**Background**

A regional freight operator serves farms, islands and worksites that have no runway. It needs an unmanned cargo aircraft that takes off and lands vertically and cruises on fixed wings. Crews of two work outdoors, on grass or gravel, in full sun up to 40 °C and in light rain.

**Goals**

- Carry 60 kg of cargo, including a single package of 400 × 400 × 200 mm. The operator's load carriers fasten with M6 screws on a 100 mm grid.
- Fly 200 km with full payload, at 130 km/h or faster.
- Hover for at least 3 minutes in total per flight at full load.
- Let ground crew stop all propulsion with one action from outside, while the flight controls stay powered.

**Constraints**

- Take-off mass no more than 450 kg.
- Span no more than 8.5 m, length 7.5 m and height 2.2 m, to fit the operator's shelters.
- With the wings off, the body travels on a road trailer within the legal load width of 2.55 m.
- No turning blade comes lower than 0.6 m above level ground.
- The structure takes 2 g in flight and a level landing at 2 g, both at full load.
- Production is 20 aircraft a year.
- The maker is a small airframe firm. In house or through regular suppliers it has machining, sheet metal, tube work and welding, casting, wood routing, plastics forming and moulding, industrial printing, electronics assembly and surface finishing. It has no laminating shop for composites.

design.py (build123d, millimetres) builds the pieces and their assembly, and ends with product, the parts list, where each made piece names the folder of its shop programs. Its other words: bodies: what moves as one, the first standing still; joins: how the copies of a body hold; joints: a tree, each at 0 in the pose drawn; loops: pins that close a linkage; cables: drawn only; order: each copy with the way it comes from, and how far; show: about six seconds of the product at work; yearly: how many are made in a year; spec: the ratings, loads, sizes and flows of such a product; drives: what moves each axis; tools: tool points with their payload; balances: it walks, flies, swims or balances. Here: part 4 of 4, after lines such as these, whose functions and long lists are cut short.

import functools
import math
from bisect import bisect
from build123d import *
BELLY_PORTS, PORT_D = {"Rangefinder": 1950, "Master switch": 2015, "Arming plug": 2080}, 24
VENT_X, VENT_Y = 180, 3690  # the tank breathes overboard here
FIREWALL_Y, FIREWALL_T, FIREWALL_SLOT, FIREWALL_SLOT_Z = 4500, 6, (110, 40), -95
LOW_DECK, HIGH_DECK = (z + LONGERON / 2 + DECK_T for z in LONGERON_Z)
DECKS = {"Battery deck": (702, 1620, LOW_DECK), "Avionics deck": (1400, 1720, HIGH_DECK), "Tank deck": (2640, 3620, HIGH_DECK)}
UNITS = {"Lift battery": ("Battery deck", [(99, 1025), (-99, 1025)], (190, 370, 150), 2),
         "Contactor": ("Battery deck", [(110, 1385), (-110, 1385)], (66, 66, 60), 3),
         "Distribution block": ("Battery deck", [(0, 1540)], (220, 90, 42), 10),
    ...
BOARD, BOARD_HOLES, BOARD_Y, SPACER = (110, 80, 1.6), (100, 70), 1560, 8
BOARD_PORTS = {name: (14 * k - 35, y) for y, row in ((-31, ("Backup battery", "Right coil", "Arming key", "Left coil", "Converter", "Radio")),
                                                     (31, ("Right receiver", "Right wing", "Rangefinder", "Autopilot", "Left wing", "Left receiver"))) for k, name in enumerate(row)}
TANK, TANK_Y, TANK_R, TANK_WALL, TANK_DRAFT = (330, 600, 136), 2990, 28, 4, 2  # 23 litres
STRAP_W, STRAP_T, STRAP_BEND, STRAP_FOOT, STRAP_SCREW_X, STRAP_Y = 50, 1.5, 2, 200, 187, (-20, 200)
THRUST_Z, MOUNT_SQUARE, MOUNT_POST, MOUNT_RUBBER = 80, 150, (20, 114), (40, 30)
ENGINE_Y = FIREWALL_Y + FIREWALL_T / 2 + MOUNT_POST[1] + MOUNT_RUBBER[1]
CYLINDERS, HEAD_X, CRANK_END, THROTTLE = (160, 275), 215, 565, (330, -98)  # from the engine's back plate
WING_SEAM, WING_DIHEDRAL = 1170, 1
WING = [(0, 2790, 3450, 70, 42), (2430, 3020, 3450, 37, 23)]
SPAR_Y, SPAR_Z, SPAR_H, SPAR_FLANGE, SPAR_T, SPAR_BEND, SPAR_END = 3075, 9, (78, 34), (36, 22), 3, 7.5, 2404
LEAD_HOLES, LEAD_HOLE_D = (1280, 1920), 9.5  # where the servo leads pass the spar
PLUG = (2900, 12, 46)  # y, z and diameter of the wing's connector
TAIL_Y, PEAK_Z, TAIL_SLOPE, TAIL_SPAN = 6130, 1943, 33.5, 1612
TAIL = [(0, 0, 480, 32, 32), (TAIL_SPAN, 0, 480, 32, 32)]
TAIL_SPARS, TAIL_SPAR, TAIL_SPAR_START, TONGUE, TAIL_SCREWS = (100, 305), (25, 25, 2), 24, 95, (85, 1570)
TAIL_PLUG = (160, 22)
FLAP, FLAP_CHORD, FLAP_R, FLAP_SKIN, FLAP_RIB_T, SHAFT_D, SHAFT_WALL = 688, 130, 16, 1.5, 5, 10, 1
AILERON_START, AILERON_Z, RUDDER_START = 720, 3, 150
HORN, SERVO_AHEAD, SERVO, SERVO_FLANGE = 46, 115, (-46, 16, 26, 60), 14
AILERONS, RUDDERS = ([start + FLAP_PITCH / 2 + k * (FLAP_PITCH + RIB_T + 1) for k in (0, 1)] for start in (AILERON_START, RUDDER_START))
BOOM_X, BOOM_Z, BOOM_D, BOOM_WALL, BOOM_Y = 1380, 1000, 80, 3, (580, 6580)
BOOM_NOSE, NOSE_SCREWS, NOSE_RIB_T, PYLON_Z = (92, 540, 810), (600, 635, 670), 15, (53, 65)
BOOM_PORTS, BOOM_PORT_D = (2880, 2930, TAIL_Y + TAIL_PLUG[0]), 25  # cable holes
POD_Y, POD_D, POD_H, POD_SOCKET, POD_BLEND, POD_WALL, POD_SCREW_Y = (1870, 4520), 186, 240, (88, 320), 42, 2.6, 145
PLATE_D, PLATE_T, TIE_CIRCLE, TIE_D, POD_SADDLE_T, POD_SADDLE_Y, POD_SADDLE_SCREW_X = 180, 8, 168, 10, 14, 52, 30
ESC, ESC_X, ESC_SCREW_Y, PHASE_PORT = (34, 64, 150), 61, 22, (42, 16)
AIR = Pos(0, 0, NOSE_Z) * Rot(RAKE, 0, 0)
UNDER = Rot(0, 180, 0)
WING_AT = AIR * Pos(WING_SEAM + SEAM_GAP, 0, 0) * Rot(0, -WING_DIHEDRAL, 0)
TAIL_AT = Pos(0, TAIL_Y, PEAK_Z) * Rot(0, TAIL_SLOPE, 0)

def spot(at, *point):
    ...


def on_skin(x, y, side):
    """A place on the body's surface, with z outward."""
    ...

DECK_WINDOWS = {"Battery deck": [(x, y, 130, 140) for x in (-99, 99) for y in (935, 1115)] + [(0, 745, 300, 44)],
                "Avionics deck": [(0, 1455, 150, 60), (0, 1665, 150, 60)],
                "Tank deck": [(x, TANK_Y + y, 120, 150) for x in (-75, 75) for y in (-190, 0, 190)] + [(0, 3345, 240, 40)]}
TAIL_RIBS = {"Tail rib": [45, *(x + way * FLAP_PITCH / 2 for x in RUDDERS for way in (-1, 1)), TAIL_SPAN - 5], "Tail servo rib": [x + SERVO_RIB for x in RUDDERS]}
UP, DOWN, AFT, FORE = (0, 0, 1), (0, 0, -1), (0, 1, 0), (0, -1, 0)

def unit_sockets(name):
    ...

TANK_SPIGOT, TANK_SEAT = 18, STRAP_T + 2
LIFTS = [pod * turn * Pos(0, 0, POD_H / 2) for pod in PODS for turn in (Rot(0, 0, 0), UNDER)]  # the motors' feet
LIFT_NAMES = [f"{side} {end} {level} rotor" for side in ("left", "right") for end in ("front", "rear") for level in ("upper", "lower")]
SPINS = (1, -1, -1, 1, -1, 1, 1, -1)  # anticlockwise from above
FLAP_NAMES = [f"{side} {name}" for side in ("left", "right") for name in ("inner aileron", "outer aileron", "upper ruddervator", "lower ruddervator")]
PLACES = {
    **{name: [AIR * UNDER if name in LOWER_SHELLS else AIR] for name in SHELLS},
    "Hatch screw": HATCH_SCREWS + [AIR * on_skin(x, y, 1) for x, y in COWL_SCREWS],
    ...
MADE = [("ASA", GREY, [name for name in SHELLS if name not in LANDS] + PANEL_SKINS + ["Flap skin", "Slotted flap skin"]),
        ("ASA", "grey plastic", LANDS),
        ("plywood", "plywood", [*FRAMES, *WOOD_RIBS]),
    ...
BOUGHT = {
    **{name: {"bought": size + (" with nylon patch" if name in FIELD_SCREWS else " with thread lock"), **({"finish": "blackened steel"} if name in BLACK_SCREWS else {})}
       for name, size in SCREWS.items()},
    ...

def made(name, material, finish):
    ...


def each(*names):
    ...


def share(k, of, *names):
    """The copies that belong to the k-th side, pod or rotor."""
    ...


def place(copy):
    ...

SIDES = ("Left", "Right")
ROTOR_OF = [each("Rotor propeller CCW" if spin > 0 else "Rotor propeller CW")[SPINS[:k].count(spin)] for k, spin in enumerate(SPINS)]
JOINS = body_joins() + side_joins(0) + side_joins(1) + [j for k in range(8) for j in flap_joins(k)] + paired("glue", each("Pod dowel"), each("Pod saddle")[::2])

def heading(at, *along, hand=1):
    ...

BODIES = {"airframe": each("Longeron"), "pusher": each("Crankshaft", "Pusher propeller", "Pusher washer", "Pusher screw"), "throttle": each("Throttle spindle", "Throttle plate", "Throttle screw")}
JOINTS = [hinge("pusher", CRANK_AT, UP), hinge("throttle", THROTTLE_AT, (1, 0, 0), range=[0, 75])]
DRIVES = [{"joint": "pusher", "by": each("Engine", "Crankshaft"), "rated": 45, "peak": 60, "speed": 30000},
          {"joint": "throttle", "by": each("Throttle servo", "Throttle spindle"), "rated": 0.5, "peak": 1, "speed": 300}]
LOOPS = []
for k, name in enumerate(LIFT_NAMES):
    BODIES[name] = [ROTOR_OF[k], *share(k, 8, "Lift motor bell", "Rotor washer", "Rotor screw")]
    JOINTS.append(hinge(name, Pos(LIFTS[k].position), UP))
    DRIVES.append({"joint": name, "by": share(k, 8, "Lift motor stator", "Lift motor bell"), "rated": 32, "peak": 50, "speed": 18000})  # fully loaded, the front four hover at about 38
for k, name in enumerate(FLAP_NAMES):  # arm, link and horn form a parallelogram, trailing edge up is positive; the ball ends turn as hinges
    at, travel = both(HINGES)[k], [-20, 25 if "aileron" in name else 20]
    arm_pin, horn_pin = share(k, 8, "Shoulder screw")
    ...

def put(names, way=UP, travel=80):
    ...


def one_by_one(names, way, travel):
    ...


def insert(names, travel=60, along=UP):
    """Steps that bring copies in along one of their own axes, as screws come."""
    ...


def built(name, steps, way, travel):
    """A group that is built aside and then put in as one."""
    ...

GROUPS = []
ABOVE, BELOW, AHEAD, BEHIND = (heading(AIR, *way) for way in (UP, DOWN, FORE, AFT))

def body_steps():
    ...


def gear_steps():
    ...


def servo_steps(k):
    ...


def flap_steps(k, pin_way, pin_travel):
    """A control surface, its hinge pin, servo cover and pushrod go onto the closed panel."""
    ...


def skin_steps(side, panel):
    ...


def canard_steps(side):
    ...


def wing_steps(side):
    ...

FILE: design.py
def tail_panel_steps(side):
    of, hand = functools.partial(share, side, 2), 1 - 2 * side
    down = heading(TAIL_AT, 1, 0, 0, hand=hand)
    ribs = sorted(of(*TAIL_RIBS), key=lambda copy: -place(copy).position.Z)
    steps = put(of("Tail spar")) + one_by_one(ribs, down, TAIL_SPAN) + insert(of("Hinge bush")[4:], 20) + servo_steps(4 * side + 2) + servo_steps(4 * side + 3)
    steps += [{"put": of("Tail plug"), "path": [heading(TAIL_AT, -16, 0, 0, hand=hand), heading(TAIL_AT, 0, 0, 80, hand=hand)]}] + skin_steps(side, "tail")
    steps += flap_steps(4 * side + 2, down, TAIL_SPAN) + flap_steps(4 * side + 3, down, TAIL_SPAN) + put(of("Tail foot"), down, TONGUE + 30)
    return built(f"{SIDES[side].lower()} tail panel", steps, down, TONGUE + 60)


def tail_steps():
    steps = put(each("Peak joiner")) + tail_panel_steps(0) + tail_panel_steps(1) + insert(each("Tail screw"))
    caps = [cap for side in (0, 1) for cap in share(side, 2, "Boom cap")[2:]]
    return built("tail", steps, AFT, 520) + insert(caps, 50, AFT) + insert(each("Clamp screw")[:8])


def motor_steps(k):
    of, out = functools.partial(share, k, 8), UP if k % 2 == 0 else DOWN
    back = [-v for v in out]
    steps = put(of("Motor plate")) + put(of("Pod saddle", "Motor controller"), back, 30) + put(of("Pod dowel"), back, 30) + insert(of("Plate screw"), 30)
    steps += put(of("Lift motor stator", "Lift motor bell"), out, 30) + insert(of("Motor screw"), 30)
    if k % 2 == 0:
        steps += put(share(k // 2, 4, "Tie post"), back, 30) + insert(of("Tie screw"), 80)
    return built(f"{LIFT_NAMES[k]} drive", steps, out, 280) + (insert(of("Tie screw"), 80) if k % 2 else [])


def boom_steps(side):
    of = functools.partial(share, side, 2)
    steps = put(of("Boom")) + insert(of("Boom grommet"), 20) + put(of("Pod fairing")[:1], FORE, POD_Y[0] - BOOM_Y[0] + 200)
    steps += put(of("Pod fairing")[1:], AFT, BOOM_Y[1] - POD_Y[1] + 200) + insert(of("Pod screw"), 20) + insert(of("Cable boot"), 30)
    steps += [step for k in range(4 * side, 4 * side + 4) for step in motor_steps(k)]
    steps += put(of("Boom nose"), FORE, 260) + insert(of("Nose sleeve"), 130, DOWN) + put(of("Pitot tube"), FORE, 40) + put(of("Tail cone"), AFT, 40)
    return (put(of("Wing saddle"), DOWN, 60) + built(f"{SIDES[side].lower()} boom", steps, DOWN, 300) + put(of("Boom cap")[:2], DOWN, 60)
            + insert(of("Nose washer"), 20) + insert(of("Saddle screw", "Boom nose screw"), 140))


def blade_steps():
    steps = put(ROTOR_OF[::2], UP, 40) + put(ROTOR_OF[1::2], DOWN, 40) + insert(each("Rotor washer"), 20) + insert(each("Rotor screw"))
    return steps + one_by_one(each("Pusher propeller", "Pusher washer"), BEHIND, 60) + insert(each("Pusher screw"), 80)


STEPS = body_steps() + gear_steps() + [step for stage in (canard_steps, wing_steps, boom_steps) for side in (0, 1) for step in stage(side)] + tail_steps() + blade_steps()


# ---------------------------------------------------------------- cables and hoses
# 88.8 V rail: two 24S packs, 440 A each in hover and 700 A peak -> a contactor each -> distribution block -> 50 mm2 leads -> wing sockets
#   -> a flat twin of 16 mm2 to each of eight controllers (110 A, 175 A peak), which also takes its CAN pair -> phases and Hall encoder of its motor.
#   The starter-generator feeds the block with 30 A in cruise. Twins, phase leads and multi-core cables are each one round cable
# 28 V rail: converter (21 A), or backup battery behind the master switch -> servo power board -> fused outputs with CAN: each wing 7 A (two aileron
#   servos, two ruddervator servos through the boom, air data probe), autopilot 4 A (fuel pump, throttle servo, start signal), radio, receivers, rangefinder.
# The arming key feeds both contactor coils and the ignition: pulling it stops all rotors and the engine, while the surfaces stay alive.
# Fuel: pick-up -> pump and filter -> throttle body; the filler cap vents overboard through the belly.
def cable(d, colour, *corners):
    """A lead along corners, bent at a little over three diameters."""
    legs = [(b - a).normalized() for a, b in zip(corners, corners[1:])]
    through = [(corners[0], legs[0])]
    for corner, a, b in zip(corners[1:], legs, legs[1:]):
        back = 3.3 * d * math.tan(math.radians(a.get_angle(b) / 2)) + 1
        through += [(corner - a * back, a), (corner + b * back, b)]
    return {"d": d, "finish": f"{colour} rubber", "through": [["airframe", list(p), list(way)] for p, way in [*through, (corners[-1], legs[-1])]]}


def socket(name, copy, k, rise):
    """The floor of a unit's socket, and the corner above it at the height rise."""
    deck, places, _, _ = UNITS[name]
    x, y, z = Vector(*places[copy], DECKS[deck][2]) + Vector(unit_sockets(name)[k]) + Vector(0, 1, -6)
    return [(x, y, z), (x, y, rise)]


def board_port(name, rise=150):
    x, y = BOARD_PORTS[name]
    return [(x, BOARD_Y + y, HIGH_DECK + SPACER + BOARD[2]), (x, BOARD_Y + y, rise)]


def run(d, colour, start, way, end=()):
    """A lead in the body, from one socket along a way to another."""
    return cable(d, colour, *(spot(AIR, *p) for p in (*start, *way, *end[::-1])))


def body_cables():
    leads, back = [], WING_SEAM + 0.9 - 31  # the wing socket's terminals
    front_window, rear_window = (y for _, y, _, _ in DECK_WINDOWS["Avionics deck"])
    for side, hand in enumerate((1, -1)):
        block_ = lambda k, rise: socket("Distribution block", 0, round(4.5 + hand * (k + 0.5)), rise)
        to_wing = lambda lane, turn, y, z: [(hand * x, *p) for x, *p in ((lane, 1800, z), (lane, turn, z - 12), (900, y, z + 10), (back, y, z + 10))]
        leads += [run(13, "red", socket("Lift battery", side, 1 - side, 130), [], socket("Contactor", side, 1 + hand, 130)),
                  run(13, "red", socket("Contactor", side, 1 - hand, 40), [], block_(3, 40)),
                  run(13, "black", socket("Lift battery", side, side, 130), [(hand * 66, 1270, 130), (hand * 66, 1340, 40)], block_(2, 40)),
                  run(13, "red", block_(4, 25), to_wing(120, 2870, PLUG[0] - 10, 0)),
                  run(13, "black", block_(1, 25), to_wing(100, 2890, PLUG[0] + 10, 0)),
                  run(4, "black", socket("Contactor", side, 1, 150), [], board_port(f"{SIDES[side]} coil")),
                  run(5, "grey", socket("Satellite receiver", side, 0, 160), [], board_port(f"{SIDES[side]} receiver", 160)),
                  run(7, "grey", board_port(f"{SIDES[side]} wing"), [(hand * 24, rear_window, 150), (hand * 24, rear_window, 45), *to_wing(140, 2850, PLUG[0], 14)])]
    wall = lambda x: [(x, FIREWALL_Y - 100, FIREWALL_SLOT_Z), (x, FIREWALL_Y + 60, FIREWALL_SLOT_Z)]
    intake = ENGINE_Y + THROTTLE[0], THRUST_Z + THROTTLE[1]
    belly = lambda name, x=0: spot(UNDER * on_skin(0, BELLY_PORTS[name], -1), 0, 0, -30) + Vector(x, 0, 0)
    to_switch = lambda lane, x: [(lane, front_window, 185), (lane, front_window, 60), (lane - 30, 1700, 60), (x, BELLY_PORTS["Master switch"], -100), belly("Master switch", x)]
    cap, vent = (0, TANK_Y + STRAP_Y[1]), UNDER * on_skin(-VENT_X, VENT_Y, -1)
    pilot = lambda k: socket("Autopilot", 0, k, 185)
    return leads + [
        run(6, "red", socket("Distribution block", 0, 5, 20), [], socket("Converter", 0, 1, 20)),
        run(6, "red", socket("Converter", 0, 0, 20), [(25, front_window, 60), (25, front_window, 130)], board_port("Converter", 130)),
        run(6, "red", socket("Backup battery", 0, 0, 185), to_switch(-55, -7)),
        run(6, "red", board_port("Backup battery", 185), to_switch(-35, 7)),
        run(4, "black", [(x + 3, y, z) for x, y, z in board_port("Left coil", 165)],
            [(10, front_window, 165), (10, front_window, 72), (-15, 1700, 72), (-30, 1900, -50), (-30, 3900, -50), *wall(-15), (-16, ENGINE_Y + 200, -70), (-16, ENGINE_Y + 200, THRUST_Z - 60)]),
        run(6, "yellow", [(*cap, z) for z in (HIGH_DECK + TANK[2] + TANK_SEAT + 25, 290)],
            [(130, 3330, 230), (VENT_X, VENT_Y, 150), spot(vent, 0, 0, -90), spot(vent, 0, 0, -10)]),
        run(5, "grey", socket("Data radio", 0, 0, 175), [], board_port("Radio", 175)),
        run(6, "grey", board_port("Autopilot"), [(7, rear_window, 150), (7, rear_window, 70), (20, 3345, 70), (20, 3345, 185)], pilot(1)),
        run(4, "grey", board_port("Rangefinder"), [(-7, rear_window, 150), (-7, rear_window, 20), (0, BELLY_PORTS["Rangefinder"], -100), belly("Rangefinder")]),
        run(4, "black", board_port("Arming key"), [(-12, front_window, 150), (-12, front_window, 72), (-50, 1700, 72), (0, BELLY_PORTS["Arming plug"], -100), belly("Arming plug")]),
        run(8, "red", socket("Distribution block", 0, 4, 5), [(-50, 1900, -50), (-50, 3900, -50), *wall(0), (0, ENGINE_Y + 40, -95), (0, ENGINE_Y + 40, THRUST_Z - 70)]),
        run(4, "black", pilot(0), [], socket("Fuel pump", 0, 2, 185)),
        run(4, "grey", pilot(3), [(60, 3900, 0), *wall(32), (44, intake[0] - 90, intake[1]), (44, intake[0] - 30, intake[1])]),
        run(5, "black", pilot(2), [(45, 3900, 0), *wall(16), (16, ENGINE_Y + 200, -70), (16, ENGINE_Y + 200, THRUST_Z - 60)]),
        run(8, "yellow", [(0, TANK_Y + STRAP_Y[0], z) for z in (HIGH_DECK + TANK[2] + TANK_SEAT + 26, 290)], [(-60, 3300, 250)], socket("Fuel pump", 0, 1, 235)),
        run(8, "yellow", socket("Fuel pump", 0, 0, 190), [(-60, 3900, 0), *wall(-30), (-10, intake[0] - 120, intake[1] - 8), (-10, intake[0] - 44, intake[1] - 8)])]


def outboard_cables(side):
    hand = 1 - 2 * side
    on = lambda at, *points: [Vector(hand * p.X, p.Y, p.Z) for p in (spot(at, *point) for point in points)]
    boom = lambda x, y, z: Vector(hand * BOOM_X + x, y, BOOM_Z + z)

    def from_plug(dy, dz, x, y, z):
        """From the wing's plug down through a port, and round a corner in the boom."""
        start = on(AIR, (WING_SEAM + 1.1 + 32, PLUG[0] + dy, PLUG[1] + dz))[0]
        return [start, boom(x, y, start.Z - BOOM_Z), boom(x, y, z)]
    leads = []
    for k in range(4 * side, 4 * side + 4):
        up, rear = 1 - 2 * (k % 2), k // 2 % 2
        lane = 5.5 * up, -12 * up
        way = from_plug(20 * rear - 10, 5 * up * hand, lane[0], BOOM_PORTS[rear], lane[1]) + [boom(lane[0], POD_Y[rear], lane[1])]
        leads += [cable(9, "black", *way, spot(LIFTS[k], 5.5, 0, -35), spot(LIFTS[k], ESC_X - 5, -5, -35)),
                  cable(7, "orange", spot(LIFTS[k], ESC_X - 13, 5, -PLATE_T - 40), spot(LIFTS[k], PHASE_PORT[0] + 1, 2, 0))]
    leads.append(cable(4, "grey", *from_plug(0, -14, 0, BOOM_PORTS[0] + 8, -26), boom(hand * 16, 2700, -22), boom(hand * 16, BOOM_Y[0] + 10, 0), boom(0, BOOM_NOSE[1] + 24, 0)))
    leads.append(cable(5, "grey", *from_plug(0, 14, 0, BOOM_PORTS[1] - 8, -26), boom(hand * 16, 3100, -22), boom(hand * 16, TAIL_Y, 0), boom(hand * 18, BOOM_PORTS[2], 0),
                       boom(-hand * 4, BOOM_PORTS[2], 46), *on(TAIL_AT, (TAIL_SPAN + 4, TAIL_PLUG[0], 0))))
    servo_end = lambda x, y: (x + SERVO_FLANGE - 8 + SERVO[3], y - FLAP_CHORD - SERVO_AHEAD - 30)
    for k, (at, hole_x) in enumerate(zip(AILERONS, LEAD_HOLES)):
        (x, y), plug_y, lane = servo_end(at, WING[0][2]), PLUG[0] + 6 - 12 * k, 3020 + 8 * k
        leads.append(cable(5, "grey", *on(WING_AT, (31, plug_y, PLUG[1]), (420, plug_y, 6), (600, lane, SPAR_Z + 6 * k), (hole_x + 1, lane, SPAR_Z), (hole_x + 1, y, SPAR_Z), (x, y, AILERON_Z))))
    for k, at in enumerate(RUDDERS):
        (x, y), lane = servo_end(at, TAIL[0][2]), TAIL_PLUG[0] - 5 + 9 * k
        leads.append(cable(4, "grey", *on(TAIL_AT, (TAIL_SPAN - 30, lane, 0), (x + 130, lane, 0), (x + 50, y, 0), (x, y, 0))))
    return leads


CABLES = body_cables() + outboard_cables(0) + outboard_cables(1)


def surfaces(roll, pitch, yaw):
    return {f"{name} servo": (roll if "aileron" in name else yaw) * (1 if "left" in name else -1) + pitch * ("aileron" not in name) for name in FLAP_NAMES}


def rotors(turns):
    return {name: 360 * turns * spin for name, spin in zip(LIFT_NAMES, SPINS)}


SHOW = [{"move": surfaces(20, 20, 0), "seconds": 0.6}, {"move": surfaces(-20, -20, 0), "seconds": 0.8}, {"move": surfaces(0, 0, 0), "seconds": 0.4},
        {"move": rotors(3), "seconds": 1.5, "steady": True},
        {"move": {**rotors(6), "throttle": 75, "pusher": -1080, **surfaces(0, 12, 0)}, "seconds": 1.5, "steady": True},
        {"move": {"throttle": 50, "pusher": -2520, **surfaces(12, 0, 10)}, "seconds": 1.4, "steady": True}]

product = {
    "name": "Three-surface VTOL cargo aircraft",
    "yearly": 20,
    "pieces": {**{name: made(name, material, finish) for material, finish, names in MADE for name in names}, **BOUGHT},
    "bodies": BODIES,
    "joins": JOINS,
    "joints": JOINTS,
    "loops": LOOPS,
    "drives": DRIVES,
    "tools": [{"on": "Payload plate-1", "at": list(PLACES["Payload plate"][0].position), "payload_kg": 60}],
    "balances": True,  # it flies; the centre of mass lies aft of the neutral point, so the autopilot steadies it in cruise too
    "cables": CABLES,
    "order": GROUPS + STEPS,
    "show": SHOW,
    "spec": {"grams": 285000, "volts": 88.8},
}
